**Kick-off: two-wheel robot car with ball-pushing arms**

Schools that buy our construction sets and plug-in electronics want a small car for coding lessons and table football. It has two driven wheels and arms at the front that push a ball. We plan 20,000 a year, plus spares.

Pupils program it on a BBC micro:bit V2 card (51.6 mm wide, 42 mm high, 1.6 mm thick, 1.27 mm edge contacts), which they plug in and pull out by hand. The car must follow a line, obey an infrared remote and show coloured lights. It needs outlets for three ordinary servo leads and for our range sensor. Pupils will rebuild the arms from brick sets with 8 mm hole pitch and 4.8 mm pins.

Targets:
- At most 180 mm long, 130 mm wide and 70 mm high with the card in; at most 250 g with cells.
- Push a 50 mm ball of up to 30 g over a smooth floor. Reach 0.4 m/s on fresh cells.
- Run on household alkaline cells at 4.5 V nominal, which suits our servos, for 4 hours at an average of 1.2 W. Pupils change the cells without tools and with the card in place.
- Survive 25 N on the tip of one arm when the car meets a wall at full speed, and 50 N from a hand pressing on the battery compartment.
- Work in dry classrooms with dust and hair on the floor. Users are eight and older; EN 71 and IEC 62115 apply.
- Factory cost of €14 without card and cells.

We have injection moulding, a press shop, a tool room with milling and turning, and an electronics line. Regular suppliers cover castings, laser-cut sheet, rubber, wire forms, extrusions, printed prototypes, die-cut goods and catalogue parts.

## Design

**What the car pushes and what hits it**

A start to 0.5 m/s in 0.35 s is 1.4 m/s². With the car at its 250 g limit and a 30 g ball, that takes 0.28 × 1.4 = 0.4 N at the floor. The handling loads are far larger: 50 N from a hand, or 25 N on one arm tip. The plastic has to bear them.

**Three cells, and where they fit**

The run needs 1.2 W × 4 h = 4.8 Wh. Three AA alkaline cells give about 2 Ah × 3.6 V = 7.2 Wh, or 6 hours. AAA cells hold about half, so they last about 3 hours and lose.

The battery box is 48.4 × 68.6 × 18.5 mm. It can't go under the board, which is 15.4 mm above the floor. On the board behind the motor clamps, which reach 12.6 mm back, it would end 61 mm behind the axle, and the car would be 183 mm long. So it sits on top of the motors, long side across, with its top at 47.8 mm.

The card can't stand on the box: 47.8 + 3 + 42 = 93 mm, against 70 allowed. It stands upright in an edge socket just ahead, and its USB socket tops out at 62.6 mm. The box centre is 2 mm behind the axle. That leaves 2 mm to the card's socket and 0.6 mm to the servo header, so all three servo outlets stay free.

**The circuit board is the chassis**

A moulded chassis with a separate board would need another large tool, more screws and more wiring. The €14 aim speaks against it. One 1.6 mm FR4 board carries everything. It is 73.4 mm wide between the tyres and widens to about 93 mm ahead of them.

**Motors short enough to sit in line**

At 130 mm wide, each half has 65 − 18 = 47 mm left beside an 18 mm tyre. An N20 gear motor, 24 mm long without its shaft and tags, fits in line with its wheel. The common 70 mm plastic gear motors would have to lie lengthwise. At about 30 g each they would also add 40 g and take the car past 250 g.

A 50:1 gearbox turns at 217 rpm on this supply. With 44 mm tyres that is 217 × 0.138 / 60 = 0.5 m/s. A 100:1 gearbox would give half and miss the speed.

The start needs 0.4 N × 22 mm / 2 = 4.4 N mm per wheel. The motor gives 10 rated and 27 stalled, and the tyres slip at about 17. The shaft runs in the gearbox's front plate and, on a 1 mm journal, in its middle plate. If a hand puts 25 N on each wheel, that journal takes 25 × 4.4 / 5.2 = 21 N. Bent over 2.35 mm, it sees about 21 × 2.35 / 0.098 = 500 MPa, which calls for hardened steel. It is the weak point of the drive, to be tested. A hand over one clamp, 32 mm off centre, puts 41 N on that wheel and about 830 MPa on its journal. The parts list says only "steel", so the motor's order must name a hardened or thicker journal.

**A ball under the nose**

I estimate the weight at 10.5 mm ahead of the axle, so the third support must be in front. It stands 54.7 mm ahead and carries 2.2 N × 10.5 / 54.7 = 0.4 N. A swivelling wheel needs room to swing and winds up hair. A 12 mm steel ball in an acetal housing fits under the board, and its cup pulls off for cleaning.

**Wheels that children pull**

The hubs press onto the D shafts on crush ribs and should come off at about 90 N, an estimate to be tested. The motor must not come out first. Each ABS clamp therefore has two hooks round the gearbox's rear plate, and two M2 screws draw its roof onto the can.

**Covers against hair**

The gearbox is open between its plates, in gaps of 2.5 and 3.9 mm, where hair from the floor would reach the gears. An ABS cover with 1 mm walls therefore slides over each gearbox and grips its front plate on crush ribs. The clamp's hooks fill notches in the cover's sides, so the slits that remain are at most 0.4 mm wide. The cover reaches about 9 mm from the axle, and the hub's teeth start at 12.8 mm. The hub's boss stands 0.4 mm outside the cover and keeps it on.

**Arms from brick beams**

A one-piece moulded fork would have fewer parts, but pupils couldn't rebuild it. I use ABS beams on the 8 mm grid in three layers. Two T-shaped mounting beams and two bent fingers lie lowest, two bent arms lie on them, and a crossbar lies on top. Ten acetal snap pins join them.

The tips are 63 mm apart, so a 50 mm ball enters with 6.5 mm each side. Its front then lies about 9 mm inside the tips.

A 25 N hit on one tip acts 11.2 mm to the side of the finger's elbow. That is 280 N mm on a section modulus of about 47 mm³ at the hole, or 6 MPa. The arm lies one layer higher, so its slanting leg also bends up or down, with at most 25 × 7.8 = 195 N mm on about 19 mm³, or 10 MPa. The worst pin is in the mounting beam: 25 × 19.2 / 8 = 60 N.

Each mounting beam has a 4.8 mm pilot in the board and one M3 screw. The hit tries to turn the beam about that screw with 25 × 19.2 = 480 N mm. Friction alone may not hold it. If it slips, the crossbar passes the turn to the other side, where the beam's head meets a caster screw's head after 0.2 mm.

**A battery box that a pupil opens**

The tray sticks to the clamps with two foam pads. Ribs round the clamps take sideways knocks, and four posts stop 0.3 mm above the board, so a hand can't peel the tape by rocking the box. The lid slides 3 mm, lifts, and moves back 2 mm to clear the fitted card. Under a hand its ribs come down on the cells. Cell outlines with plus and minus are sunk in the floor for IEC 62115; the 1.5 V mark that it also asks for must be added.

**Tools for 20,000 cars**

At 20,000 cars and 200,000 pins a year, moulding beats printing or milling. ABS serves for beams, hubs, clamps, gearbox covers and box. Acetal serves where parts slide or snap often. Walls stay near 1.4 mm, or 1 mm in the gearbox covers, beams are pocketed from both faces, and most faces along the draw lean 0.6 degrees or more. Tyres are compression moulded in natural rubber, contacts are stamped from spring steel, springs are coiled, and pads are die cut.

**Bought parts and leads**

We buy the motors, ball, fasteners, card socket, switch, headers, two colour headlights, two floor sensors and the infrared receiver. The range sensor's socket stands ahead of the card. The battery leads are pinched in a slot in the tray and loop to a plug at the right rear corner. Each motor has two short leads to its own plug. The slide switch cuts the motor supply and the 3.3 V rail.

**Assembly and service**

Solder the board first. Put the motors into their clamps and screw these down from below, then plug in the motor leads. Fit the caster, push the covers over the gearboxes and press on the wheels. Load the tray with its contacts, stick it on and plug it in. Pin the fork together off the car and fix it with its two screws. Cells, lid and card come last. Wheels, caster cup, cells, card and pinned beams come off without tools.

**Check against the brief**

- Size: met, 159 × 117 × 62.6 mm against 180 × 130 × 70 mm.
- Mass: met by estimate, about 220 g against 250 g.
- Ball and speed: met by calculation, 0.5 m/s unloaded on fresh cells. At 0.4 m/s the motors still push with 2 × 27 × 0.2 / 22 = 0.5 N, or 18% of the weight of car and ball, well above rolling drag.
- Supply and run time: 4.5 V met; about 6 hours by calculation, to be tested.
- Cell change: met, no tools and the card stays in. Its power socket overhangs the lid by 1.1 mm, and the lid moves back 2 mm.
- Wall hit: beams at about 10 MPa in bending by calculation; their twisting, the friction grip of the fork and the snap pins' hold are to be tested.
- Hand load: the path runs through cells, tray, clamps and the gearboxes' 1 mm journals, which see about 500 MPa, or 830 MPa off centre; open until the motors come with stronger journals, then to be tested.
- Card, servo and range sensor outlets, brick grid: met, with a 51.9 × 1.8 mm card slot, three 3-pin servo outlets, a 4-way sensor socket and 4.85 mm holes at 8 mm. The crossbar, 33 to 40 mm above the floor, may block the range sensor's view; its place must be checked against the sensor's height.
- Line following: to be tested, since the sensors look from 10.8 mm above the floor. Remote and lights: fitted, to be tested.
- Dust and hair: to be tested. The cup comes off for cleaning, and covers narrow the gearboxes' openings from 3.9 mm to 0.4 mm at most, at some cost. A single hair can still pass, or wind on the shaft behind the wheel.
- EN 71 and IEC 62115: to be tested.
- Cost: not costed. The board as chassis, catalogue motors and snap joints serve it, but parts, tools and assembly must be priced against €14 before release.

The main weakness is the missing tail skid. A full-power start rears the car, so the firmware must ramp each start over 0.35 s. A 50 N press on the box acts 2 mm behind the axle and rocks the car back onto its tail. I left the skid out to keep the tail short and simple, but both faults stay open: a skid must be added under the board's rear edge.

design.py (build123d, millimetres) builds the pieces and their assembly, and ends with product, the parts list, where each made piece names the folder of its shop programs. Its other words: bodies: what moves as one, the first standing still; joins: how the copies of a body hold; joints: a tree, each at 0 in the pose drawn; holds_by: the pair that keeps a setting, or hand, or load; flexible: thin and springy; couples: gears, screws, belts and cables; rolls: how it runs on the floor; cables: drawn only; order: each copy with the way it comes from, and how far; show: about six seconds of the product at work; slack: loose by nature, but captive; along: threaded on before the wire is fixed; yearly: how many are made in a year; spec: the ratings, loads, sizes and flows of such a product; drives: what moves each axis; tools: tool points with their payload. Part 1 of 2:

FILE: design.py
"""Two-wheel teaching car with a ball-pushing fork. x forward, y to its left, z up; the origin is on the floor under the axle."""
import math

from build123d import *


DRAFT = 1  # degrees, on moulded walls
RIB_DRAFT = 0.6  # degrees, on ribs, bores and beams
RIB_SLOPE = math.tan(math.radians(RIB_DRAFT))
UP = (Align.CENTER, Align.CENTER, Align.MIN)
DOWN = (Align.CENTER, Align.CENTER, Align.MAX)
SIDES = (1, -1)  # left, right

# Wheels
TRACK = 99
TYRE_D, TYRE_W, TYRE_BORE = 44, 18, 30
TYRE_CROWN, TYRE_SHOULDER = 1.4, 3.4  # fall of the tread to its edge; radius there
GROOVES, GROOVE_W, GROOVE_DEEP, GROOVE_WAVE = 20, 2.4, 1.2, 1.1
TREAD_RIB = 0.9
RIM_D, RIM_W, HUB_WALL = 37.4, 10, 1.4  # the rim lies inside the tyre
TYRE_STRETCH = 0.6  # on the rim's radius; the tyre is drawn unstretched
HUB_BOSS_D, HUB_BOSS_IN, HUB_BOSS_OUT, HUB_VENT = 6.4, 3, 7, 1.6
HUB_TEETH, TOOTH_R0, TOOTH_R1, TOOTH_ANGLE, TOOTH_TIP = 12, 12.8, 14.7, 19, 8.4
SPOKES, SPOKE_W, WINDOW_R0, WINDOW_R1 = 6, 3, 5, 11.6
HUB_PLAY, HUB_RIBS, HUB_RIB_R, HUB_RIB_L, HUB_GRIP = 0.16, (-160, -90, -20), 0.3, 4.5, 0.05  # crush ribs in the D bore and their bite; a hand pulls the wheel off
AXLE_Z = TYRE_D / 2

# N20 gear motor: 12 x 10 section, 3 mm D shaft
MOTOR_W, MOTOR_H, GEARBOX_L, CAN_L, CAP_L, CAN_WALL = 12, 10, 9, 13.8, 1.2, 0.5
MOTOR_FACE_Y = 45.3
SHAFT_D, SHAFT_FLAT, SHAFT_L, BUSH_D, BUSH_H = 3, 2.5, 10, 4, 0.7
PLATES = ((0, 1), (-4.9, 0.8), (-8.2, 0.8))  # front face and thickness of each
POST_D, POST_X, POST_Y, FACE_HOLES = 2.6, 4, 3.3, 9
PLATE_NOTCH_D = 1.2  # in the rear plate's long edges
ARBOR_D, RUNNING = 1, 0.04
MODULE, PINION, WHEEL, SHIFT, BACKLASH = 0.2, 9, 24, 0.3, 0.02  # four stages give 50.6:1
STAGE = WHEEL / PINION
IDLER_R, IDLER_ANGLE = MODULE * (PINION + WHEEL) / 2, 142.5
CLUSTERS = {"first": (-8.15, -7, -6.3, -4.05), "second": (-4.85, -4.8, -4.2, -3.05), "third": (-4, -3.9, -3.3, -1.05)}  # hub's end, wheel's faces, pinion's end
ROTOR_D, ROTOR_Z, ROTOR_L = 7.6, -12, 6.5
TAG_X, TAG_L = 4, 2.5
DENT_Z, DENT_PITCH, DENT_W, DENT_L, DENT_DEEP = -14.5, 4.4, 0.7, 4, 0.2  # in the can's flats
MOTOR_BACK = GEARBOX_L + CAN_L + CAP_L

# Chassis board
BOARD_T = 1.6
BOARD_TOP = AXLE_Z - MOTOR_H / 2
BOARD_Z = BOARD_TOP - BOARD_T
BOARD_REAR, BOARD_W, REAR_R = -34.7, 73.4, 6
NOSE_X, NOSE_R, WING_X, WING_R, WAIST_R = 15.6, 48, 25.3, 3, 4
BRICK_HOLE, BRICK_HOLES_X, BRICK_HOLES_Y = 4.9, 40, 64
M2_CLEAR = 2.2

# Motor clamps
CLAMP_W, CLAMP_L, CLAMP_ROOF = 14.8, 15, 1.3
CLAMP_NIP = 0.2  # the feet stand this far off the board until the screws draw the roof on the can
CLAMP_Y, CLAMP_SCREWS, CLAMP_END, CLAMP_LEAN = 32, 18, 4.2, 3.5
HOOK_H, HOOK_T, HOOK_REACH, HOOK_PLAY = 8.5, 1.2, 0.6, 0.2  # two hooks round the gearbox's rear plate keep the motor in when a wheel is pulled
COVER_WALL, COVER_END, COVER_PLAY, COVER_RIB_L, COVER_GAP = 1, 0.8, 0.1, 2, 0.3  # a cover keeps hair out of each gearbox; the gap is to the board's edge
EAR_W, EAR_R, EAR_H, NUT_SEAT = 7.6, 3.6, 5, 3.2
M2_NUT, M3_NUT = (4, 1.6, 2, 2.2), (5.5, 2.4, 3, 4)  # nylon-insert nuts: across flats, height of the hexagon, thread, height in all
FORK_SCREW_L = 16
WASHER_D, WASHER_BORE, WASHER_T = 7, 3.2, 0.5  # ISO 7089 M3; it bridges the board's brick hole
CLAMP_H = MOTOR_H - CLAMP_NIP + CLAMP_ROOF
CLAMP_TOP = BOARD_TOP + CLAMP_NIP + CLAMP_H

# Ball caster
CASTER_X, CASTER_SCREWS = 54.7, 15
BALL_D, BALL_PLAY = 12, 0.2
CUP_TOP_D, CUP_END_D, CUP_MOUTH, CUP_END_Z = 16.6, 15.4, 11, 2.6
CASTER_EAR_D, CASTER_BASE_H, CASTER_PILOT, CASTER_PILOT_DEEP = 6.4, 6.4, 1.6, 5.2
CUP_SEAM_D, SPIGOT_D, SPIGOT_L, SPIGOT_NECK, SPIGOT_BEAD, CASTER_WALL, CASTER_BOSS_D = 16, 13.4, 2, 0.9, 0.25, 1.6, 4.6
CUP_PLAY, CUP_CATCH_ARC, CUP_RAMP = 0.2, 36, 35  # two ramped catches: the rim goes oval, so the cup strips off its core and pulls off for cleaning
RAMP_L = SPIGOT_BEAD / math.tan(math.radians(CUP_RAMP))
SNAP_PLAY = 0.2  # behind a catch, so that it clicks home

# Fork: brick beams on the 8 mm grid
PITCH, BEAM_W, BEAM_H = 8, 7.4, 7.8
PIN_HOLE, SINK_D, SINK_DEEP = 4.85, 6.2, 0.8  # the hole and counterbore of Technic-type bricks
CROSS_W = 1.9
POCKET_IN, POCKET_OUT, POCKET_WEB, POCKET_DEEP = 0.7, 2.65, 0.55, 6.5
BEND = math.degrees(math.atan2(4, 3))  # the 3-4-5 bend of brick beams
BAR_HOLES, ARM_LEG, FINGER_LEG, MOUNT_STEM = 9, 3, 5, 2  # the legs count pitches
FORK_X, FORK_Y = 44.3, 2 * PITCH
BAR_X, BAR_END = FORK_X + MOUNT_STEM * PITCH, (BAR_HOLES - 1) / 2 * PITCH
PIN_D, PIN_BORE, PIN_COLLAR, PIN_LIP, PIN_SLIT, PIN_SLIT_L = 4.8, 3.1, 5.9, 5.4, 1, 5.6
SCREW_HOLE, PILOT_D, PILOT_L, PILOT_LEAD = 3.1, 4.8, 1.3, 0.3  # each mounting beam has a full seat for its screw, and a pilot in the board's brick hole

# Battery box for three IEC LR6 (AA) cells
BOX_X = -2
BOX_W, BOX_L, BOX_H = 48.4, 68.6, 18.5
BOX_WALL, BOX_EDGE_R, BOX_END_R, SEAM_Z = 1.4, 2.5, 1, 11
CORNER_R, ROOT_R = BOX_WALL / 2, BOX_WALL / 4  # inside the tray, between its walls and at the roots of its ribs
LAP_X, LAP_Y, LAP_L, LAP_W, LAP_H, LAP_PLAY = 22.7, 17, 6, 0.8, 1, 0.15  # the side seams lap and guide the lid
PAD_W, PAD_L, PAD_R, PAD_T = 13, 11.4, 1, 1  # acrylic foam tape
CRADLE_T, CRADLE_H, CRADLE_TOE, CRADLE_PLAY = 1.2, 4, 2, 0.3  # ribs round the motor clamps place the box and take a knock off the tape
MARK_W, MARK_L, MARK_DEEP, SIGN_L, SIGN_W = 8, 30, 0.2, 5, 1  # cell outlines with plus and minus in the floor (IEC 62115)
BOX_Z = CLAMP_TOP + PAD_T
CELL_D, CELL_L, CELL_NUB_D, CELL_NUB_H, CELL_PITCH = 14.3, 50.3, 5.1, 1.2, 14.9
CELL_Z = BOX_WALL + CELL_D / 2
ROOM_Y0, ROOM_Y1, PARTITION_H = -23, 32, 12.5  # the cells' room
LID_EDGE, LID_SLIDE = ROOM_Y1, 3
LID_SCREW_Y, LID_SINK_D, LID_BOSS_Z = -27.8, 4, 15.6
GRIP_Y, GRIP_STEP, GRIP_LENGTHS = 22.2, 1.3, (6.4, 5, 3.6, 2.2)
TONGUE_W, TONGUE_T, TONGUE_L, TONGUE_BARB, CATCH_T = 6, 1.1, 2.2, 0.45, 0.65  # two, between the cells
WALL_BOW = 0.25  # more room behind the lid's catches, since the cell springs bow the tray's end wall outward
LID_RIB_Y, LID_RIB_L, LID_RIB_H = -7, 22, 0.9  # they end well short of the grip
FEET_X, FEET_Y, FOOT_D, FOOT_GAP = (-17, 20), 45, 3, 0.3  # posts under the tray
LUG_X, LUG_W, LUG_Z, LUG_T = 13, 5, 13, 1.4
LEAD_HOLE, LEAD_HOLE_D, LEAD_SLOT_L, LEAD_SLOT_W = (-20.4, -29.5), 2.4, 4.2, 0.9  # the slot pinches both leads
CONTACT_T, CONTACT_W, CONTACT_H, CONTACT_BARB, BARB_HEIGHTS = 0.4, 9, 11, 0.25, (4.5, 8)
CONTACT_TAG_W, CONTACT_TAG_H, CONTACT_EYE = 3.4, 3.4, 1.4
DOVETAIL_DEEP, STOP_W, STOP_IN, CONTACT_Z = 1.3, 1.2, 2.4, BOX_WALL + 0.8  # each contact stands on two stops, clear of the corner's radius
SPRING_D, SPRING_WIRE, SPRING_FREE, SPRING_COILS = 4.8, 0.5, 7, 3.5
SPRING_L = ROOM_Y1 - ROOM_Y0 - 2 * CONTACT_T - CELL_L

# Controller: micro:bit V2 card, 40-way edge at 1.27 pitch
CARD_X, CARD_W, CARD_H, CARD_T, CARD_SEAT = 27.5, 51.6, 42, 1.6, 3
SOCKET_W, SOCKET_L, SOCKET_H, SOCKET_PEGS, WAYS, WAY_PITCH, TAIL_X = 6.6, 57, 11, 54, 40, 1.27, 4.7
SOCKET_POST_D, ANCHOR_L, ANCHOR_Z, ANCHOR_H = 1.5, 4.4, 1.2, 1.6  # the soldered posts take a push on the card

# Parts that are soldered to the board
HEADER_PITCH, HEADER_PIN, LEAD_L = 2.54, 0.64, 2.8
LAMP_X, LAMP_Y, LAMP_D, LAMP_L, LAMP_FLANGE, LAMP_PITCH, LAMP_SET, LAMP_LEAD = 36, 30, 10, 13.6, 11, 1.27, 0.9, 0.5
SENSOR_X, SENSOR_Y = 36.8, 10.2
BUS_X, RANGER_X = 37.1, 39.7
SERVO_X, SERVO_Y = -30.6, -16.2
SWITCH_X, SWITCH_PITCH, SWITCH_L, SWITCH_H, SWITCH_FRONT, SWITCH_TRAVEL = -21.6, 4.7, 12.7, 6.8, 10.5, 4
RECEIVER_X, RECEIVER_Y = -29.6, 15.8
INLET_X, INLET_Y, INLET_PITCH, INLET_H, INLET_MATED = -30, -26.2, 2, 6.6, 8.6  # JST PH
OUTLET_Y, OUTLET_PITCH, OUTLET_H, OUTLET_MATED = 11, 1.25, 4.7, 5.7  # Molex PicoBlade
PLUG_FLOOR, PLUG_GRIP, HEADER_GRIP = 1.75, 0.04, 0.03


def row(count, pitch):
    """Evenly spaced places about zero."""
    return [(k - (count - 1) / 2) * pitch for k in range(count)]


def polar(radius, degrees):
    return radius * math.cos(math.radians(degrees)), radius * math.sin(math.radians(degrees))


# Holes of the board, by diameter
MOUNTING_HOLES = {
    BRICK_HOLE: [(x, y) for x in row(2, BRICK_HOLES_X) for y in row(2, BRICK_HOLES_Y)] + [(FORK_X, s * FORK_Y) for s in SIDES],
    M2_CLEAR: [(x, s * CLAMP_Y) for s in SIDES for x in row(2, CLAMP_SCREWS)] + [(CASTER_X, y) for y in row(2, CASTER_SCREWS)],
}
LEAD_HOLES = {
    "socket": (1.8, [(CARD_X, y) for y in row(2, SOCKET_PEGS)]),
    "switch": (1.6, [(SWITCH_X, y) for y in row(3, SWITCH_PITCH)]),
    "servo": (1, [(SERVO_X + x, SERVO_Y + y) for x in row(3, HEADER_PITCH) for y in row(3, HEADER_PITCH)]),
    "bus": (1, [(BUS_X, y) for y in row(4, HEADER_PITCH)]),
    "ranger": (1, [(RANGER_X, y) for y in row(4, HEADER_PITCH)]),
    "receiver": (0.9, [(RECEIVER_X, RECEIVER_Y + y) for y in row(3, HEADER_PITCH)]),
    "lamps": (0.85, [(LAMP_X, s * LAMP_Y + y) for s in SIDES for y in row(4, LAMP_PITCH)]),
    "sensors": (0.8, [(SENSOR_X + x, s * SENSOR_Y + y) for s in SIDES for x in row(2, HEADER_PITCH) for y in row(2, HEADER_PITCH)]),
}


# ---------------------------------------------------------------- chassis

def board_outline():
    with BuildSketch() as outline:
        with Locations((NOSE_X, 0)):
            Circle(NOSE_R)
        with Locations((WING_X, 0)):
            Rectangle(2 * NOSE_R, 3 * NOSE_R, align=(Align.MAX, Align.CENTER), mode=Mode.SUBTRACT)
            Rectangle(WING_X - BOARD_REAR, BOARD_W, align=(Align.MAX, Align.CENTER))
        fillet([v for v in outline.vertices() if v.X < BOARD_REAR + 1], REAR_R)
        fillet([v for v in outline.vertices() if abs(v.Y) > BOARD_W / 2 + 1], WING_R)
        fillet([v for v in outline.vertices() if abs(v.X - WING_X) < 0.01 and abs(abs(v.Y) - BOARD_W / 2) < 0.01], WAIST_R)
    return outline.sketch


def make_chassis_board():
    with BuildPart() as board:
        extrude(board_outline(), amount=BOARD_T, dir=(0, 0, 1))
        for d, places in [*MOUNTING_HOLES.items(), *LEAD_HOLES.values()]:
            with Locations(*places):
                Hole(d / 2)
    return board.part


def clamp_channel():
    """The room for the motor's can, in the clamp's coordinates."""
    with BuildPart() as channel:
        with BuildSketch(Plane.XZ):
            half, waist, roof = MOTOR_W / 2, MOTOR_H / 2 + 1 - CLAMP_NIP, MOTOR_H - CLAMP_NIP
            Polygon((-half - waist * RIB_SLOPE, 0), (half + waist * RIB_SLOPE, 0), (half, waist), (half - 1.3, roof), (1.3 - half, roof), (-half, waist), align=None)
        extrude(amount=CLAMP_L, both=True)
    return channel.part


def clamp_length():
    """The room between the clamp's leaning ends."""
    with BuildPart() as room:
        with BuildSketch(Plane.YZ):
            with Locations((CLAMP_END, 0)):
                Trapezoid(CLAMP_L, CLAMP_H, 90 - CLAMP_LEAN, align=(Align.MAX, Align.MIN))
        extrude(amount=CLAMP_W, both=True)
    return room.part


def make_motor_clamp():
    """Origin under the feet, midway between the screws; +y is toward the wheel."""
    with BuildPart() as clamp:
        with BuildSketch(Plane.XZ) as bridge:
            Trapezoid(CLAMP_W, CLAMP_H, 90 - RIB_DRAFT, align=(Align.CENTER, Align.MIN))
            fillet(bridge.vertices().group_by(Axis.Y)[-1], 0.6)
        extrude(amount=CLAMP_L, both=True)
        add(clamp_length(), mode=Mode.INTERSECT)
        with BuildSketch():
            RectangleRounded(CLAMP_SCREWS + 2 * EAR_R, EAR_W, EAR_R)
        extrude(amount=EAR_H, taper=DRAFT)
        with BuildSketch(Plane.XY.offset(NUT_SEAT)):
            with GridLocations(CLAMP_SCREWS, 0, 2, 1):
                RegularPolygon(M2_NUT[0] / 2, 6, major_radius=False, rotation=30)  # nut traps
        extrude(amount=MOTOR_H, taper=-RIB_DRAFT, mode=Mode.SUBTRACT)
        with GridLocations(CLAMP_SCREWS, 0, 2, 1):
            Hole(M2_CLEAR / 2)
        add(clamp_channel(), mode=Mode.SUBTRACT)
        with BuildSketch():  # hooks
            root, catch = CLAMP_END - 1, MOTOR_FACE_Y + PLATES[-1][0] + HOOK_PLAY - CLAMP_Y
            side, tip = (MOTOR_W + HOOK_PLAY) / 2, MOTOR_W / 2 - HOOK_REACH
            Polygon((side, root), (CLAMP_W / 2, root), (CLAMP_W / 2, catch + HOOK_T), (tip, catch + HOOK_T), (tip, catch), (side, catch), align=None)
            mirror(about=Plane.YZ)
        extrude(amount=HOOK_H, taper=RIB_DRAFT)
    return clamp.part


def make_gearbox_cover():
    """In the motor's coordinates, where +y is down. The clamp's hooks fill the notches in its sides."""
    room = COVER_PLAY + GEARBOX_L * RIB_SLOPE
    with BuildPart() as cover:
        for wall, deep, mode in ((COVER_WALL, GEARBOX_L + COVER_END, Mode.ADD), (0, GEARBOX_L, Mode.SUBTRACT)):
            with BuildSketch(Plane.XY.offset(-GEARBOX_L)):
                RectangleRounded(MOTOR_W + 2 * (room + wall), MOTOR_H + 2 * (room + wall), 0.6 + wall)
            extrude(amount=deep, taper=RIB_DRAFT, mode=mode)
        with BuildSketch():
            with GridLocations(MOTOR_W / 2, MOTOR_H + 2 * (HUB_RIB_R - HUB_GRIP), 2, 2):
                Circle(HUB_RIB_R)
        extrude(amount=-COVER_RIB_L)  # crush ribs on the gearbox's front plate
        with Locations((0, MOTOR_H / 2 - CLAMP_NIP - HOOK_H / 2, PLATES[-1][0] + HOOK_T + 2 * HOOK_PLAY)):
            Box(2 * MOTOR_W, HOOK_H + 2 * HOOK_PLAY, GEARBOX_L, align=DOWN, mode=Mode.SUBTRACT)  # notches for the hooks
        with Locations((0, MOTOR_H / 2, BOARD_W / 2 + COVER_GAP - MOTOR_FACE_Y)):
            Box(2 * MOTOR_W, MOTOR_H, GEARBOX_L, align=(Align.CENTER, Align.MIN, Align.MAX), mode=Mode.SUBTRACT)  # the underside stops short of the board
        Hole(BUSH_D / 2 + COVER_PLAY)
    return cover.part


def spigot_side(seam):
    """The caster base's spigot from the seam down: neck, ramp, snap bead and lead-in."""
    r, neck = SPIGOT_D / 2, seam - SPIGOT_NECK
    return [(r, seam), (r, neck), (r + SPIGOT_BEAD, neck - RAMP_L), (r + SPIGOT_BEAD, seam - SPIGOT_L + RAMP_L), (r, seam - SPIGOT_L)]


def make_caster_base():
    """Origin at the ball's centre. The ball bears on the crown of its bowl."""
    top, bowl = BOARD_Z - BALL_D / 2, BALL_D / 2 + BALL_PLAY
    seam, screws = top - CASTER_BASE_H, row(2, CASTER_SCREWS)
    with BuildPart() as hollow:
        with BuildSketch(Plane.XY.offset(top)):
            Circle(CUP_TOP_D / 2 - CASTER_WALL)
            with Locations(*[(0, y) for y in screws]):
                Circle(CASTER_BOSS_D / 2, mode=Mode.SUBTRACT)
        extrude(amount=CASTER_WALL - CASTER_BASE_H, taper=DRAFT)
        with Locations((0, 0, -BALL_PLAY)):
            Sphere(bowl + CASTER_WALL, mode=Mode.SUBTRACT)
    with BuildPart() as base:
        with BuildSketch(Plane.XZ):
            Polygon((0, top), (0, seam - SPIGOT_L), *spigot_side(seam)[::-1], (CUP_SEAM_D / 2, seam), (CUP_TOP_D / 2, top), align=None)
        revolve(axis=Axis.Z)
        with BuildSketch(Plane.XY.offset(top)):
            SlotCenterToCenter(CASTER_SCREWS + 1, CASTER_EAR_D, rotation=90)
        extrude(amount=-CASTER_BASE_H, taper=2 * DRAFT)
        with Locations((0, 0, -BALL_PLAY)):
            Sphere(bowl, mode=Mode.SUBTRACT)
        add(hollow.part, mode=Mode.SUBTRACT)
        with Locations(*[(0, y, top) for y in screws]):
            Hole(CASTER_PILOT / 2, CASTER_PILOT_DEEP)
    return base.part


def make_caster_cup():
    """Origin at the ball's centre. Its lip keeps the ball in."""
    seam, end, room = BOARD_Z - BALL_D / 2 - CASTER_BASE_H, CUP_END_Z - BALL_D / 2, BALL_D / 2 + BALL_PLAY
    lip, bead = -math.sqrt(room**2 - (CUP_MOUTH / 2) ** 2), SPIGOT_D / 2 + SPIGOT_BEAD
    bore = bead + CUP_PLAY
    with BuildPart() as cup:
        with BuildSketch(Plane.XZ) as section:
            with BuildLine():
                Polyline((CUP_MOUTH / 2, lip), (CUP_MOUTH / 2, end), (CUP_END_D / 2, end), (CUP_SEAM_D / 2, seam), (bore, seam), (bore, seam - SPIGOT_L + 0.2),
                         (room + 0.1, seam - SPIGOT_L - 0.5), (room, 0))
                RadiusArc((room, 0), (CUP_MOUTH / 2, lip), room)
            make_face()
            fillet(section.vertices().sort_by_distance((CUP_END_D / 2, end, 0))[0], 0.8)
        revolve(axis=Axis.Z)
        with BuildSketch(*[Plane.XZ.rotated((0, 0, way - CUP_CATCH_ARC / 2)) for way in (90, 270)]):  # catches, with a lead-in above and a ramp below
            Polygon((bore, seam), (SPIGOT_D / 2, seam - 0.6), *spigot_side(seam)[1:3], (bead, seam - SPIGOT_L - 0.2), (bore + 0.2, seam - SPIGOT_L), align=None)
        revolve(axis=Axis.Z, revolution_arc=CUP_CATCH_ARC)
    return cup.part


def make_caster_ball():
    with BuildPart() as ball:
        Sphere(BALL_D / 2)
    return ball.part


# ---------------------------------------------------------------- wheels

def make_wheel_hub():
    """Axis z, outward; origin in the tyre's middle plane."""
    r, half, web, boss = RIM_D / 2, RIM_W / 2, RIM_W / 2 - HUB_WALL, HUB_BOSS_D / 2
    lean = RIM_W * RIB_SLOPE
    with BuildPart() as hub:
        with BuildSketch(Plane.XZ) as section:
            Polygon((0, -HUB_BOSS_IN), (boss - lean, -HUB_BOSS_IN), (boss, web), (r - HUB_WALL - lean, web), (r - HUB_WALL, -half), (r, -half), (r - lean, half),
                    (boss + 0.5, half), (boss, HUB_BOSS_OUT), (0, HUB_BOSS_OUT), align=None)
            fillet(section.vertices().group_by(Axis.X)[-2], 0.8)
        revolve(axis=Axis.Z)
        with BuildSketch(Plane.XY.offset(web)) as teeth:
            Circle(TOOTH_R1)
            Circle(TOOTH_R0, mode=Mode.SUBTRACT)
            with PolarLocations((TOOTH_R0 + TOOTH_R1) / 2, HUB_TEETH):
                Rectangle(4, math.radians(360 / HUB_TEETH - TOOTH_ANGLE) * TOOTH_R1, mode=Mode.SUBTRACT)
            fillet(teeth.vertices(), 0.5)
        extrude(amount=-web - TOOTH_TIP, taper=RIB_DRAFT)
        with BuildSketch(Plane.XY.offset(half)) as windows:
            Circle(WINDOW_R1)
            Circle(WINDOW_R0, mode=Mode.SUBTRACT)
            with PolarLocations(WINDOW_R1 / 2, SPOKES):
                Rectangle(WINDOW_R1 + 1, SPOKE_W, mode=Mode.SUBTRACT)
            fillet(windows.vertices(), 0.8)
        extrude(amount=-HUB_WALL, mode=Mode.SUBTRACT)
        floor = Plane.XY.offset(MOTOR_FACE_Y + SHAFT_L - TRACK / 2)  # the bore's floor stops on the shaft's end
        with BuildSketch(floor):
            Circle((SHAFT_D + HUB_PLAY) / 2)
            with Locations((0, SHAFT_FLAT - SHAFT_D / 2)):
                Rectangle(SHAFT_D, SHAFT_D, align=(Align.CENTER, Align.MIN), mode=Mode.SUBTRACT)  # the flat carries the torque
        extrude(amount=-SHAFT_L, mode=Mode.SUBTRACT)
        with BuildSketch(floor):
            with Locations(*[polar(SHAFT_D / 2 - HUB_GRIP + HUB_RIB_R, angle) for angle in HUB_RIBS]):
                Circle(HUB_RIB_R)
        extrude(amount=-HUB_RIB_L)
        Hole(HUB_VENT / 2)
        with Locations((0, 0, -HUB_BOSS_IN)):
            Cone(SHAFT_D / 2 + 0.4, SHAFT_FLAT - SHAFT_D / 2 - 0.2, 1.1, align=UP, mode=Mode.SUBTRACT)  # lead-in
    return hub.part


def tread_groove():
    """One S-shaped groove across the tread at +x, broken by the centre rib."""
    r, half = TYRE_D / 2 - GROOVE_DEEP, TYRE_W / 2 + 1
    with BuildPart() as groove:
        with BuildSketch(Plane.YZ.offset(TYRE_BORE / 2)):
            with BuildLine():
                for edge in row(2, GROOVE_W):
                    for s in SIDES:
                        ThreePointArc((edge, 0), (edge + s * GROOVE_WAVE, s * half / 2), (edge, s * half))
                for s in SIDES:
                    Line((-GROOVE_W / 2, s * half), (GROOVE_W / 2, s * half))
            make_face()
        extrude(amount=TYRE_D / 4, dir=(1, 0, 0))
        with BuildSketch(Plane.XZ):
            with BuildLine():
                ThreePointArc((r - TYRE_CROWN, -half - 1), (r, 0), (r - TYRE_CROWN, half + 1))
                Polyline((r - TYRE_CROWN, half + 1), (1, half + 1), (1, -half - 1), (r - TYRE_CROWN, -half - 1))
            make_face()
            with Locations((r, 0)):
                Rectangle(2 * GROOVE_DEEP - 0.4, TREAD_RIB)
        carcass = revolve(axis=Axis.Z, mode=Mode.PRIVATE)
        add(carcass, rotation=(0, 0, 180), mode=Mode.SUBTRACT)
    return groove.part


def make_tyre():
    r, half, bore, seat = TYRE_D / 2, TYRE_W / 2, TYRE_BORE / 2, RIM_D / 2 - TYRE_STRETCH
    with BuildPart() as tyre:
        with BuildSketch(Plane.XZ) as section:
            with BuildLine():
                ThreePointArc((r - TYRE_CROWN, -half), (r, 0), (r - TYRE_CROWN, half))
                Polyline((r - TYRE_CROWN, half), (bore, half), (bore, RIM_W / 2), (seat, RIM_W / 2), (seat, -RIM_W / 2), (bore, -RIM_W / 2), (bore, -half), (r - TYRE_CROWN, -half))
            make_face()
            fillet([v for v in section.vertices() if v.X > seat + 1], TYRE_SHOULDER)
            fillet([v for v in section.vertices() if v.X < bore + 0.1], 0.5)
        revolve(axis=Axis.Z)
        groove = tread_groove()
        with PolarLocations(0, GROOVES, start_angle=180 / GROOVES):
            add(groove, mode=Mode.SUBTRACT)
    return tyre.part


# ---------------------------------------------------------------- gear motor (bought); origin on the gearbox's face, shaft along +z

def can_section(z, inset=0):
    with BuildSketch(Plane.XY.offset(z)) as section:
        Circle(MOTOR_W / 2 - inset)
        Rectangle(MOTOR_W + 1, MOTOR_H - 2 * inset, mode=Mode.INTERSECT)
    return section.sketch


def gear_section(teeth, z):
    """A pinion has a tooth on +x, a wheel a gap."""
    shift, phase = (SHIFT, 0) if teeth == PINION else (-SHIFT, 0.5)
    pressure, pitch = math.radians(20), MODULE * teeth / 2
    flank = []
    for r in (pitch + MODULE * (shift - 1.25), pitch, pitch + MODULE * (shift + 0.9)):
        angle = math.acos(min(pitch * math.cos(pressure) / r, 1))
        thick = MODULE * (math.pi / 2 + 2 * shift * math.tan(pressure)) - BACKLASH
        flank.append((r, math.degrees(thick / (2 * pitch) + math.tan(pressure) - pressure - math.tan(angle) + angle)))
    tooth = [(r, -a) for r, a in flank] + flank[::-1]
    with BuildSketch(Plane.XY.offset(z)) as section:
        Polygon(*[polar(r, a + (k + phase) * 360 / teeth) for k in range(teeth) for r, a in tooth], align=None)
    return section.sketch


def make_gearbox_frame():
    idler = polar(IDLER_R, IDLER_ANGLE)
    with BuildPart() as frame:
        for z, thick in PLATES:
            with BuildSketch(Plane.XY.offset(z)):
                RectangleRounded(MOTOR_W, MOTOR_H, 0.8)
            extrude(amount=-thick)
        with Locations((POST_X, POST_Y), (-POST_X, -POST_Y)):
            Cylinder(POST_D / 2, GEARBOX_L, align=DOWN)
        Cylinder(BUSH_D / 2, BUSH_H, align=UP)
        Cylinder(SHAFT_D / 2 + RUNNING / 2, 4, mode=Mode.SUBTRACT)
        Hole(ARBOR_D / 2 + RUNNING / 2)
        with Locations((0, 0, -GEARBOX_L)):
            Cylinder(1.5, 2, mode=Mode.SUBTRACT)  # for the motor's pinion
        with Locations((*idler, PLATES[1][0])):
            Cylinder(1.3, 2, mode=Mode.SUBTRACT)  # the first cluster passes the middle plate
        with Locations(idler):
            Cylinder(ARBOR_D / 2, GEARBOX_L, align=DOWN)
        with GridLocations(FACE_HOLES, 0, 2, 1):
            Hole(0.8, 1.5)  # M1.6, unused
        with Locations(*[(0, y, -GEARBOX_L) for y in row(2, MOTOR_H)]):
            Cylinder(PLATE_NOTCH_D / 2, 2, mode=Mode.SUBTRACT)
    return frame.part


def gear_cluster(which):
    hub, low, high, end = CLUSTERS[which]
    with BuildPart() as cluster:
        with Locations((0, 0, hub)):
            Cylinder(0.7, low - hub, align=UP)
        extrude(gear_section(WHEEL, low), amount=high - low)
        extrude(gear_section(PINION, high), amount=end - high)
        Hole(ARBOR_D / 2 + RUNNING / 2, 2 * GEARBOX_L)
    return cluster.part


def make_first_gear():
    return gear_cluster("first")


def make_second_gear():
    return gear_cluster("second")


def make_third_gear():
    return gear_cluster("third")


def make_output_shaft():
    gear_z, gear_w = -PLATES[0][1] - 0.05, 1.9
    with BuildPart() as shaft:
        with Locations((0, 0, gear_z)):
            Cylinder(SHAFT_D / 2, SHAFT_L - gear_z, align=UP)
            chamfer(shaft.edges().sort_by(Axis.Z)[-1], 0.25)
            Cylinder(ARBOR_D / 2, 4.6, align=DOWN)  # carries the second cluster and runs in the middle plate
        with Locations((0, SHAFT_FLAT, BUSH_H + 0.3)):
            Box(SHAFT_D, SHAFT_D, SHAFT_L, align=UP, mode=Mode.SUBTRACT)
        extrude(gear_section(WHEEL, gear_z), amount=-gear_w)
    return shaft.part


def make_motor_can():
    with BuildPart() as can:
        extrude(can_section(-GEARBOX_L), amount=-CAN_L)
        extrude(can_section(-GEARBOX_L - 1, CAN_WALL), amount=-CAN_L, mode=Mode.SUBTRACT)
        Hole(ARBOR_D / 2 + RUNNING / 2, 2 * GEARBOX_L)
        with Locations(*[(x, s * MOTOR_H / 2, DENT_Z) for s in SIDES for x in row(2, DENT_PITCH)]):
            Box(DENT_W, 2 * DENT_DEEP, DENT_L, mode=Mode.SUBTRACT)  # dents that locate the magnets
    return can.part


def make_motor_magnets():
    with BuildPart() as magnets:
        with BuildSketch(Plane.XY.offset(ROTOR_Z + 1)):
            Circle(MOTOR_W / 2 - CAN_WALL)
            Circle(ROTOR_D / 2 + 0.25, mode=Mode.SUBTRACT)
            Rectangle(MOTOR_W, 6.6, mode=Mode.INTERSECT)
        extrude(amount=-ROTOR_L - 2)
    return magnets.part


def make_motor_brushes():
    with BuildPart() as brushes:
        with Locations(*[(s * TAG_X, 0, -MOTOR_BACK - TAG_L) for s in SIDES]):
            Box(0.3, 1.6, TAG_L + CAP_L + 1.8, align=UP)  # solder tags
        with Locations(*[(s * (TAG_X - 1.9), s * 0.85, -MOTOR_BACK + CAP_L + 1.3) for s in SIDES]):
            Box(4.1, 0.2, 1)  # leaves on the commutator
    return brushes.part


def make_motor_end_cap():
    with BuildPart() as cap:
        extrude(can_section(-MOTOR_BACK), amount=CAP_L)
        with Locations((0, 0, -MOTOR_BACK)):
            Cylinder(2.5, 1, align=DOWN)
            Cylinder(ARBOR_D / 2 + RUNNING / 2, CAP_L, align=UP, mode=Mode.SUBTRACT)
        add(make_motor_brushes(), mode=Mode.SUBTRACT)
    return cap.part


def make_motor_rotor():
    pinion_z = -6.2
    with BuildPart() as rotor:
        with BuildSketch(Plane.XY.offset(ROTOR_Z)):
            Circle(ROTOR_D / 2)
            Circle(ROTOR_D / 2 - 0.6, mode=Mode.SUBTRACT)
            with PolarLocations(ROTOR_D / 2, 3, start_angle=60):
                Rectangle(2, 1.2, mode=Mode.SUBTRACT)
            with PolarLocations(ROTOR_D / 4 - 0.2, 3):
                Rectangle(ROTOR_D / 2 - 0.4, 1)
            Circle(1)
        extrude(amount=-ROTOR_L)
        with Locations((0, 0, pinion_z)):
            Cylinder(ARBOR_D / 2, MOTOR_BACK + pinion_z - 0.05, align=DOWN)
        with Locations((0, 0, -GEARBOX_L - 1.05)):
            Cylinder(0.9, 0.6, align=DOWN)  # thrust washer
        with Locations((0, 0, -MOTOR_BACK + CAP_L + 0.05)):
            Cylinder(0.73, 2.6, align=UP)  # commutator
        extrude(gear_section(PINION, pinion_z), amount=-1.9)
    return rotor.part


def make_motor_winding():
    with BuildPart() as winding:
        with Locations((0, 0, ROTOR_Z - ROTOR_L / 2)):
            with PolarLocations(2, 3):
                Box(1.7, 2.7, ROTOR_L + 1.8)
                fillet(winding.edges(), 0.4)
                Box(1.7, 1, ROTOR_L, mode=Mode.SUBTRACT)
    return winding.part


# ---------------------------------------------------------------- fork

def brick_beam(legs, crosses=(), solid=(), plain=()):
    """A beam about its middle plane. legs: (direction, pitches, side of the first pocket), each from the hole at the origin.
    crosses: the legs that end in a cross hole. plain: those that end without a hole. solid: (leg, face) that has no pockets."""
    holes = {(0, 0)} | {polar(k * PITCH, way) for way, count, _ in legs for k in range(1, count + 1 - (way in crosses + plain))}
    with BuildSketch() as pocket:  # its flanks follow the counterbores
        with Locations((0, POCKET_IN)):
            Rectangle(PITCH / 2, POCKET_OUT - POCKET_IN, align=(Align.CENTER, Align.MIN))
        with GridLocations(PITCH, 0, 2, 1):
            Circle(SINK_D / 2 + POCKET_WEB, mode=Mode.SUBTRACT)
    with BuildPart() as beam:
        with BuildSketch() as outline:
            for way, count, _ in legs:
                with Locations(polar(count * PITCH / 2, way)):
                    SlotCenterToCenter(count * PITCH, BEAM_W, rotation=way)
            inner = [v for v in outline.vertices() if BEAM_W / 2 + 0.1 < math.hypot(v.X, v.Y) < PITCH]
            if inner:
                fillet(inner, 0.6)
        extrude(amount=BEAM_H / 2, taper=RIB_DRAFT)
        if crosses:
            with BuildSketch() as cross:
                with Locations(*[Location(polar(count * PITCH, way), way) for way, count, _ in legs if way in crosses]):
                    Rectangle(PIN_HOLE, CROSS_W)  # for a 4.8 brick axle
                    Rectangle(CROSS_W, PIN_HOLE)
                fillet(cross.vertices(), 0.45)
            extrude(amount=BEAM_H / 2, taper=-RIB_DRAFT, mode=Mode.SUBTRACT)
        with Locations(*[(x, y, BEAM_H / 2) for x, y in sorted(holes)]):
            Cone(PIN_HOLE / 2, (PIN_HOLE + BEAM_H * RIB_SLOPE) / 2, BEAM_H / 2, align=DOWN, mode=Mode.SUBTRACT)
            Cone(SINK_D / 2, SINK_D / 2 + SINK_DEEP * RIB_SLOPE, SINK_DEEP, align=DOWN, mode=Mode.SUBTRACT)
        mirror(about=Plane.XY)
        for face in SIDES:  # pockets from both faces, on alternate sides
            with BuildSketch(Plane.XY.offset(face * BEAM_H / 2)):
                with Locations(*[Location(polar((k + 0.5) * PITCH, way), way + 90 - 90 * face * side * (-1) ** k)
                                 for way, count, side in legs if (way, face) not in solid for k in range(count)]):
                    add(pocket.sketch)
            extrude(amount=-face * POCKET_DEEP, taper=RIB_DRAFT, mode=Mode.SUBTRACT)
    return beam.part


def make_crossbar():
    with BuildPart() as bar:
        add(brick_beam([(90, BAR_HOLES // 2, -1), (270, BAR_HOLES // 2, -1)]))
        with Locations((BEAM_W / 4, -PITCH / 2, BEAM_H / 2)):
            Hole(0.8, 0.3)  # dimple
    return bar.part


def make_arm_beam():
    return brick_beam([(180, ARM_LEG, -1), (BEND, ARM_LEG, 1)], crosses=(180, BEND))


def make_finger_beam():
    return brick_beam([(180, ARM_LEG, 1), (-BEND, FINGER_LEG, 1)], crosses=(180, -BEND))


def make_mounting_beam():
    """A T; its head lies under the crossbar."""
    screw, half = -MOUNT_STEM * PITCH, BEAM_H / 2
    with BuildPart() as beam:
        add(brick_beam([(180, MOUNT_STEM, -1), (90, 1, -1), (270, 1, -1)], solid=[(90, -1), (270, 1)], plain=(180,)))
        with Locations((screw, 0, -half)):
            Cylinder(PILOT_D / 2, PILOT_L, align=DOWN)
        chamfer(beam.edges().sort_by(Axis.Z)[0], PILOT_LEAD)
        with Locations((screw, 0, half)):
            Cone(SCREW_HOLE / 2, SCREW_HOLE / 2 + (BEAM_H + PILOT_L) * RIB_SLOPE, BEAM_H + PILOT_L, align=DOWN, mode=Mode.SUBTRACT)
    return beam.part


def make_snap_pin():
    """For 4.85 brick holes. The lips' backs lean 45 degrees: they draw the beams together, and let go to a firm pull."""
    end, collar, catch, lip = BEAM_H, SINK_DEEP - 0.05, BEAM_H - SINK_DEEP - 0.06, (PIN_LIP - PIN_D) / 2
    with BuildPart() as pin:
        with BuildSketch(Plane.XZ):
            Polygon((PIN_BORE / 2, 0), (PIN_COLLAR / 2, 0), (PIN_COLLAR / 2, collar), (PIN_D / 2, collar), (PIN_D / 2, catch), (PIN_LIP / 2, catch + lip),
                    (PIN_D / 2 - 0.05, end), (PIN_BORE / 2 + end * RIB_SLOPE, end), align=None)
        revolve(axis=Axis.Z)
        with BuildSketch(Plane.XY.offset(BEAM_H / 2)):  # the lips fade toward the slit, so that the pressed legs pass the hole
            Circle(PIN_D)
            SlotCenterToCenter(2 * lip + 0.1, PIN_D, mode=Mode.SUBTRACT)
        extrude(amount=BEAM_H, mode=Mode.SUBTRACT)
        with BuildSketch(Plane.XZ):
            with Locations((0, end)):
                SlotOverall(2 * PIN_SLIT_L, PIN_SLIT, rotation=90)
        extrude(amount=PIN_D, both=True, mode=Mode.SUBTRACT)
        with Locations((PIN_D / 2, 0)):
            Box(1, PIN_COLLAR, 2 * collar, align=(Align.MIN, Align.CENTER, Align.CENTER), mode=Mode.SUBTRACT)  # a flat on the collar takes the gate
        mirror(about=Plane.XY)
    return pin.part


# ---------------------------------------------------------------- battery box; origin in the middle of its underside

def box_half(height):
    """The box's outside above (+) or below (-) the seam."""
    way = math.copysign(1, height)
    with BuildPart() as half:
        with BuildSketch(Plane.XY.offset(SEAM_Z)):
            Rectangle(BOX_W, BOX_L)
        extrude(amount=height, taper=RIB_DRAFT)
        fillet(half.edges().filter_by(Axis.Y).group_by(Axis.Z, reverse=way < 0)[-1], BOX_EDGE_R if way > 0 else CORNER_R + BOX_WALL)
        fillet([e for e in half.edges() if abs(e.center().Y) > BOX_L / 2 - 1 and abs(e.center().Z - SEAM_Z) > 0.1], BOX_END_R)
    return half.part


def tray_room():
    with BuildPart() as room:
        with BuildSketch(Plane.XY.offset(BOX_WALL)):
            with Locations((0, ROOM_Y1)):
                Rectangle(BOX_W - 2 * BOX_WALL - 0.2, ROOM_Y1 + BOX_L / 2 - BOX_WALL - 0.1, align=(Align.CENTER, Align.MAX))
        extrude(amount=BOX_H, taper=-RIB_DRAFT)
        fillet([e for e in room.edges() if e.center().Z < BOX_H], CORNER_R)
    return room.part


def tongue_windows():
    """The stepped windows in the tray's end wall that take the lid's tongues."""
    low, high = BOX_H - BOX_WALL - TONGUE_T - TONGUE_BARB - 0.25, BOX_H - BOX_WALL + 0.05
    step, out = LID_EDGE + 0.2 + CATCH_T, BOX_L / 2 + 1
    with BuildPart() as windows:
        with BuildSketch(*[Plane.YZ.offset(x) for x in row(2, CELL_PITCH)]):
            Polygon((ROOM_Y1, low), (out, low), (out, high + TONGUE_BARB), (step, high + TONGUE_BARB), (step, high), (ROOM_Y1, high), align=None)
        extrude(amount=TONGUE_W / 2 + 0.25, both=True)
    return windows.part


# Contacts: x of the middle, width, wall, and the way that the plate faces
CONTACTS = {
    "bridge": [(-CELL_PITCH / 2, CELL_PITCH + CONTACT_W, ROOM_Y1, -1), (CELL_PITCH / 2, CELL_PITCH + CONTACT_W, ROOM_Y0, 1)],
    "end": [(-CELL_PITCH, CONTACT_W, ROOM_Y0, 1), (CELL_PITCH, CONTACT_W, ROOM_Y1, -1)],
}
CELL_FEET = [(-CELL_PITCH, ROOM_Y1, -1), (0, ROOM_Y0, 1), (CELL_PITCH, ROOM_Y1, -1)]  # the wall at each cell's minus end


def cell_mark():
    """A cell's outline with its signs; plus is toward +y."""
    signs = MARK_L / 2 - SIGN_L
    with BuildSketch() as mark:
        RectangleRounded(MARK_W, MARK_L, 1)
        with Locations((0, MARK_L / 2)):
            Rectangle(MARK_W / 2, 2 * CELL_NUB_H)
        with Locations((0, signs), (0, -signs)):
            Rectangle(SIGN_L, SIGN_W, mode=Mode.SUBTRACT)
        with Locations((0, signs)):
            Rectangle(SIGN_W, SIGN_L, mode=Mode.SUBTRACT)
    return mark.sketch


def cradle_ribs():
    """Four angles under the tray, round the inner corners of the motor clamps."""
    side, end = CLAMP_W / 2 - CLAMP_H * RIB_SLOPE + CRADLE_PLAY, CLAMP_Y + CLAMP_END - CLAMP_L + (CLAMP_H - CRADLE_H + PAD_T) * math.tan(math.radians(CLAMP_LEAN)) - CRADLE_PLAY
    out = BOX_L / 2 - BOX_END_R - 0.5
    with BuildPart() as ribs:
        with BuildSketch():
            Polygon((side, out), (side, end), (side - CRADLE_TOE, end), (side - CRADLE_TOE, end - CRADLE_T), (side + CRADLE_T, end - CRADLE_T), (side + CRADLE_T, out), align=None)
        extrude(amount=CRADLE_H, dir=(0, 0, -1), taper=RIB_DRAFT)
        chamfer(ribs.edges().group_by(Axis.Z)[0], 0.3)
        mirror(about=Plane.YZ)
        mirror(about=Plane.XZ)
    return ribs.part


def tray_laps():
    """Four laps on pilasters, whose feet are rounded into the floor."""
    high = SEAM_Z + LAP_H - BOX_WALL
    with BuildPart() as laps:
        with BuildSketch(Plane.XY.offset(SEAM_Z + LAP_H)):
            with GridLocations(0, 2 * LAP_Y, 1, 2):
                Rectangle(2 * LAP_X + LAP_W, LAP_L)
        extrude(amount=-high, taper=-RIB_DRAFT)
        with BuildSketch(Plane.XZ) as between:
            half = LAP_X - LAP_W / 2 - high * RIB_SLOPE
            Polygon((-half, BOX_WALL), (half, BOX_WALL), (half + BOX_H * RIB_SLOPE, BOX_WALL + BOX_H), (-half - BOX_H * RIB_SLOPE, BOX_WALL + BOX_H), align=None)
            fillet(between.vertices().group_by(Axis.Y)[0], CORNER_R)
        extrude(amount=BOX_L, both=True, mode=Mode.SUBTRACT)
    return laps.part


def make_battery_tray():
    floor, inner_end = Plane.XY.offset(BOX_WALL), -BOX_L / 2 + BOX_WALL
    with BuildPart() as tray:
        add(box_half(BOX_H - SEAM_Z))
        with BuildSketch(Plane.YZ):
            Polygon((-BOX_L, BOX_WALL), (ROOM_Y1, BOX_WALL), (ROOM_Y1 + BOX_H * RIB_SLOPE, BOX_WALL + BOX_H), (-BOX_L, BOX_WALL + BOX_H), align=None)
        extrude(amount=BOX_W, both=True, mode=Mode.SUBTRACT)  # above the seam only the end wall stays
        add(box_half(-SEAM_Z))
        add(tray_room(), mode=Mode.SUBTRACT)
        with BuildSketch(floor):
            with Locations((0, ROOM_Y0)):
                Rectangle(2 * CELL_PITCH + CONTACT_W + 2.4, BOX_WALL, align=(Align.CENTER, Align.MAX))  # partition; the leads pass its ends
        extrude(amount=PARTITION_H - BOX_WALL, taper=RIB_DRAFT)
        fillet(tray.edges(Select.LAST).group_by(Axis.Z)[0], CORNER_R)
        with BuildSketch(floor):
            for x, width, y, way in CONTACTS["bridge"] + CONTACTS["end"]:
                for s in SIDES:  # dovetail ribs that grip the contact's edges
                    edge = x + s * (width / 2 - CONTACT_H * RIB_SLOPE)
                    corners = [(edge, y - way * 0.5), (edge, y + way * (CONTACT_T - 0.1)), (edge - s * 0.4, y + way * DOVETAIL_DEEP), (edge + s * 1.1, y + way * DOVETAIL_DEEP), (edge + s * 1.1, y - way * 0.5)]
                    Polygon(*corners[:: -s * way], align=None)
        extrude(amount=CONTACT_H - 1, taper=RIB_DRAFT)
        with BuildSketch(floor):
            with Locations(*[(x + s * (width / 2 - STOP_IN), y + way * CONTACT_T) for x, width, y, way in CONTACTS["bridge"] + CONTACTS["end"] for s in SIDES]):
                Rectangle(STOP_W, 2 * (DOVETAIL_DEEP - CONTACT_T))  # stops under the contacts
        extrude(amount=CONTACT_Z - BOX_WALL, taper=RIB_DRAFT)
        with BuildSketch(floor):
            with Locations(*[(x, (ROOM_Y0 + ROOM_Y1) / 2) for x in row(2, CELL_PITCH)]):
                Rectangle(1.1, CELL_L - 4)  # between the cells
        extrude(amount=4.5, taper=RIB_DRAFT)
        fillet(tray.edges(Select.LAST).group_by(Axis.Z)[0], ROOT_R)
        with Locations((0, LID_SCREW_Y, BOX_WALL)):
            Cone(2.15, 1.95, LID_BOSS_Z - BOX_WALL - 0.1, align=UP)
        fillet(tray.edges(Select.LAST).group_by(Axis.Z)[0], ROOT_R)
        with BuildSketch(floor) as ribs:
            with Locations(*[(s * LUG_X, inner_end + 0.7) for s in SIDES]):
                Rectangle(LUG_W + 0.6, 2.2)  # feet of the lug posts
            with Locations(*[(s * LUG_X, (inner_end + ROOM_Y0) / 2) for s in SIDES]):
                Rectangle(1.2, ROOM_Y0 - inner_end - 1)  # braces behind the partition
            fillet([v for v in ribs.vertices().group_by(Axis.Y)[1] if abs(abs(v.X) - LUG_X) < LUG_W / 4], CORNER_R)
            with Locations((0, (LID_SCREW_Y + ROOM_Y0) / 2)):
                Rectangle(1.2, 2.4)  # ties the screw boss
        extrude(amount=SEAM_Z - BOX_WALL, taper=RIB_DRAFT)
        fillet([e for e in tray.edges(Select.LAST) if e.center().Z < SEAM_Z - 1 and abs(e.center().X) > LUG_X - LUG_W and e.is_interior], ROOT_R)
        with BuildSketch(Plane.XY.offset(SEAM_Z)):
            with Locations(*[(s * LUG_X, inner_end + 0.95) for s in SIDES]):
                Rectangle(LUG_W + 0.2, 1.4)
        extrude(amount=LUG_Z + LUG_T - SEAM_Z, taper=RIB_DRAFT)
        with Locations(*[(s * LUG_X, inner_end - 0.2, LUG_Z) for s in SIDES]):
            Box(LUG_W, 2, LUG_T, align=UP)  # lugs that enter the lid's end
        with Locations((0, LID_SCREW_Y, 0)):
            Cone(1.15, 1.05, 6.5, align=UP, mode=Mode.SUBTRACT)  # cores the boss
        with Locations((0, LID_SCREW_Y, LID_BOSS_Z)):
            Hole(CASTER_PILOT / 2, 5)  # for an optional lid screw
        with Locations(LEAD_HOLE):
            Hole(LEAD_HOLE_D / 2, 2 * BOX_WALL)
            Box(LEAD_SLOT_L, LEAD_SLOT_W, 3 * BOX_WALL, align=(Align.MIN, Align.CENTER, Align.CENTER), mode=Mode.SUBTRACT)
        with Locations(*[(x, y) for x in FEET_X for y in row(2, FEET_Y)]):
            Cone(FOOT_D / 2 - 0.2, FOOT_D / 2, BOX_Z - BOARD_TOP - FOOT_GAP, align=DOWN)  # they meet the board before a hand can peel the tape
        with Locations((-BOX_X, 0)):
            add(cradle_ribs())
        add(tray_laps())
        with BuildSketch(floor):
            with Locations(*[Location((x, (ROOM_Y0 + ROOM_Y1) / 2), 90 - 90 * way) for x, _, way in CELL_FEET]):
                add(cell_mark())
        extrude(amount=-MARK_DEEP, mode=Mode.SUBTRACT)
        add(tongue_windows(), mode=Mode.SUBTRACT)
    return tray.part


def lid_room():
    with BuildPart() as room:
        with BuildSketch(Plane.XY.offset(SEAM_Z)):
            with Locations((0, -BOX_L / 2 + BOX_WALL)):
                Rectangle(BOX_W - 2 * BOX_WALL, BOX_L, align=(Align.CENTER, Align.MIN))
        extrude(amount=BOX_H - SEAM_Z - BOX_WALL, taper=RIB_DRAFT)
        fillet(room.edges().filter_by(Axis.Y).group_by(Axis.Z)[-1], BOX_EDGE_R - BOX_WALL)
        with BuildSketch(Plane.XY.offset(SEAM_Z)):  # rebates for the tray's laps, longer by the lid's slide
            with Locations(*[(0, s * LAP_Y + LID_SLIDE / 2) for s in SIDES]):
                Rectangle(2 * (LAP_X + LAP_PLAY) + LAP_W, LAP_L + LID_SLIDE + 1)
        extrude(amount=LAP_H + LAP_PLAY, taper=DRAFT)
    return room.part


def lid_windows():
    with BuildPart() as windows:
        with Locations(*[(s * LUG_X, -BOX_L / 2 + 0.3, LUG_Z - 0.2) for s in SIDES]):
            Box(LUG_W + 0.5, 2 * BOX_WALL, LUG_T + 0.4, align=UP)
    return windows.part

def make_battery_lid():
    under, barb, tip = BOX_H - BOX_WALL, LID_EDGE + 0.2 + CATCH_T + WALL_BOW + SNAP_PLAY, LID_EDGE + TONGUE_L
    with BuildPart() as lid:
        add(box_half(BOX_H - SEAM_Z))
        with BuildSketch(Plane.YZ):
            Polygon((LID_EDGE + BOX_WALL * RIB_SLOPE, SEAM_Z - BOX_WALL), (BOX_L, SEAM_Z - BOX_WALL), (BOX_L, SEAM_Z + BOX_H), (LID_EDGE - BOX_H * RIB_SLOPE, SEAM_Z + BOX_H), align=None)
        extrude(amount=BOX_W, both=True, mode=Mode.SUBTRACT)
        add(lid_room(), mode=Mode.SUBTRACT)
        with BuildSketch(*[Plane.YZ.offset(x) for x in row(2, CELL_PITCH)]):  # tongues with their barbs; a thumb on the grip bows the lid and frees them
            Polygon((LID_EDGE - 4, under), (LID_EDGE - 2, under - TONGUE_T), (tip, under - TONGUE_T), (tip, under - 0.1), (barb + 0.15, under + TONGUE_BARB), (barb, under + TONGUE_BARB), (barb, under), align=None)
        extrude(amount=TONGUE_W / 2, both=True)
        with Locations(*[(x, LID_RIB_Y, under) for x in row(3, CELL_PITCH)]):
            Box(1.1, LID_RIB_L, LID_RIB_H, align=DOWN)  # ribs over the cells
        with Locations((0, LID_SCREW_Y, LID_BOSS_Z)):
            Cone(LID_SINK_D / 2 + 0.9, LID_SINK_D / 2 + 1.1, under - LID_BOSS_Z, align=UP)
        with Locations((0, LID_SCREW_Y, BOX_H)):
            CounterBoreHole(M2_CLEAR / 2, LID_SINK_D / 2, 1.7)
        with BuildSketch(Plane.XY.offset(BOX_H)):
            for k, length in enumerate(GRIP_LENGTHS):  # thumb grip
                with Locations((0, GRIP_Y - k * GRIP_STEP)):
                    SlotOverall(length, 0.6)
        extrude(amount=-0.2, mode=Mode.SUBTRACT)
        add(lid_windows(), mode=Mode.SUBTRACT)
    return lid.part


def contact_outline(width, tag):
    """Corners (x, y, radius) of a contact as it is stamped; its edges taper like the tray's dovetails, and barbs bite into these."""
    foot = width / 2 - CONTACT_H * RIB_SLOPE
    barbs = [(foot + y * RIB_SLOPE + out, y + up, 0) for y in BARB_HEIGHTS for out, up in ((0, -1.2), (CONTACT_BARB, 0), (0, 0.15))]
    right = [(foot - 0.5, 0, 0), (foot, 1, 0), *barbs, (width / 2, CONTACT_H, 0.4)]
    if tag:
        right += [(CONTACT_TAG_W / 2, CONTACT_H, 0.4), (CONTACT_TAG_W / 2, CONTACT_H + CONTACT_TAG_H, 1)]
    return right + [(-x, y, r) for x, y, r in right[::-1]]


def contact_plate(width, tag):
    corners = contact_outline(width, tag)
    with BuildPart() as plate:
        with BuildSketch() as blank:
            Polygon(*[c[:2] for c in corners], align=None)
            for x, y, radius in corners:
                if radius:
                    fillet(blank.vertices().sort_by_distance((x, y, 0))[0], radius)
        extrude(amount=CONTACT_T)
        if tag:
            with Locations((0, CONTACT_H + CONTACT_TAG_H / 2)):
                Hole(CONTACT_EYE / 2)  # the lead is soldered here
    return plate.part


def make_bridge_contact():
    return contact_plate(CELL_PITCH + CONTACT_W, tag=False)


def make_end_contact():
    return contact_plate(CONTACT_W, tag=True)


def make_cell_spring():
    with BuildPart() as spring:
        Cylinder(SPRING_D / 2, SPRING_L, align=UP)
        Hole(SPRING_D / 2 - SPRING_WIRE)
    return spring.part


def make_cell():
    with BuildPart() as cell:
        Cylinder(CELL_D / 2, CELL_L - CELL_NUB_H, align=UP)
        chamfer(cell.edges().filter_by(GeomType.CIRCLE), 0.4)
        Cylinder(CELL_NUB_D / 2, CELL_L, align=UP)
    return cell.part


def make_foam_pad():
    with BuildPart() as pad:
        with BuildSketch():
            RectangleRounded(PAD_W, PAD_L, PAD_R)
        extrude(amount=PAD_T)
    return pad.part


# ---------------------------------------------------------------- controller (bought); origin in the middle of the card's lower edge, display toward +x

def make_controller_card():
    with BuildPart() as card:
        with BuildSketch(Plane.YZ) as outline:
            Rectangle(CARD_W, CARD_H, align=(Align.CENTER, Align.MIN))
            fillet(outline.vertices().group_by(Axis.Y)[-1], 3)
            with Locations(*[(y, 8.5) for y in (-21.6, -11.4, 0, 11.4, 21.6)]):
                Circle(2, mode=Mode.SUBTRACT)  # for crocodile clips
        extrude(amount=CARD_T / 2, both=True)
        chamfer(card.edges().filter_by(Axis.Y).group_by(Axis.Z)[0], 0.4)
    return card.part


def card_face(side):
    """The card's front (1) or back (-1); x runs along the car's side * y, and y upward."""
    return Plane((side * CARD_T / 2, 0, 0), x_dir=(0, side, 0), z_dir=(side, 0, 0))


def make_controller_chips():
    with BuildPart() as chips:
        for side, places in ((1, [(y, 21) for y in row(2, 40)]), (-1, [(9.2, CARD_H - 4)])):  # two buttons, reset
            with Locations(card_face(side)):
                with Locations(*places):
                    Box(6.2, 6.2, 3.5, align=UP)
                    Cylinder(1.75, 4.4, align=UP)
        with Locations(card_face(-1)):
            with Locations(Location((0, 22), 45)):
                Box(8.5, 8.5, 3.6, align=UP)  # speaker
            with Locations((-14, 26), (14.5, 25)):
                Box(6.5, 6.5, 0.9, align=UP)  # radio processor and interface chip
            with Locations((-17, 16)):
                Box(2, 2, 1, align=UP)  # motion sensor
    return chips.part


def make_controller_display():
    with BuildPart() as display:
        with Locations(card_face(1)):
            with Locations((0, 22)):
                with GridLocations(4, 4, 5, 5):
                    Box(0.8, 1.6, 0.6, align=UP)  # 25 LEDs
        with Locations(card_face(-1)):
            with Locations(*[(u, CARD_H - 3) for u in (-19, -16.5, -13.5, -11, -6, 5, 13.5)]):
                Box(1, 1.6, 0.7, align=UP)  # small parts along the top edge
            with Locations((-17.5, 34), (-8.5, 35)):
                Box(3.2, 2.5, 1.6, align=UP)  # crystal and microphone
    return display.part


def make_controller_usb():
    """Micro USB-B receptacle."""
    with BuildPart() as usb:
        with BuildSketch(Plane.XY.offset(CARD_H + 0.6)) as shell:
            with Locations((-CARD_T / 2, 0)):
                Polygon((0, -2.8), (0, 2.8), (-1.2, 3.8), (-2.6, 3.8), (-2.6, -3.8), (-1.2, -3.8), align=None)
            fillet(shell.vertices(), 0.6)
        extrude(amount=-5.6)
        extrude(offset(shell.sketch, -0.3, mode=Mode.PRIVATE), amount=-4.6, mode=Mode.SUBTRACT)
        with Locations((-CARD_T / 2 - 1.7, 0, CARD_H - 0.4)):
            Box(0.6, 5, 4, align=DOWN)
    return usb.part


def make_controller_power_socket():
    """JST PH, empty."""
    with BuildPart() as socket:
        with Locations((-CARD_T / 2 - 2.8, -19, CARD_H)):
            Box(5.6, 8, 7.6, align=DOWN)
            with Locations((0.3, 0)):
                Box(3.6, 5, 5.5, align=DOWN, mode=Mode.SUBTRACT)
            with Locations((-1.7, 0)):
                Box(1, 1.1, 5.5, align=DOWN, mode=Mode.SUBTRACT)
            with Locations(*[(1.7, y) for y in row(2, 6.6)]):
                Box(2.2, 0.5, 3, align=DOWN, mode=Mode.SUBTRACT)  # slots for the solder tabs
            with Locations(*[(-0.4, y, -1.5) for y in row(2, INLET_PITCH)]):
                Box(0.5, 0.5, 4.5, align=DOWN)
    return socket.part


# ---------------------------------------------------------------- soldered parts (bought); origins on the board

def make_edge_socket_post():
    with BuildPart() as post:
        with Locations((0, 0, ANCHOR_Z)):
            Cylinder(SOCKET_POST_D / 2, ANCHOR_Z + LEAD_L, align=DOWN)
            chamfer(post.edges().sort_by(Axis.Z)[0], 0.3)
            Box(ANCHOR_L, SOCKET_POST_D + 0.2, ANCHOR_H, align=UP)
    return post.part


def make_edge_socket():
    span = WAYS * WAY_PITCH - 0.3
    with BuildPart() as socket:
        with BuildSketch():
            RectangleRounded(SOCKET_W, SOCKET_L, 2)
        extrude(amount=SOCKET_H)
        with Locations((0, 0, CARD_SEAT)):
            Box(CARD_T + 0.2, CARD_W + 0.3, SOCKET_H, align=UP, mode=Mode.SUBTRACT)
        Box(CARD_T + 0.56, span, SOCKET_H, align=UP, mode=Mode.SUBTRACT)
        Box(SOCKET_W, span, 0.25, align=UP, mode=Mode.SUBTRACT)
        with GridLocations(0, SOCKET_PEGS, 1, 2):
            add(make_edge_socket_post(), mode=Mode.SUBTRACT)
    return socket.part
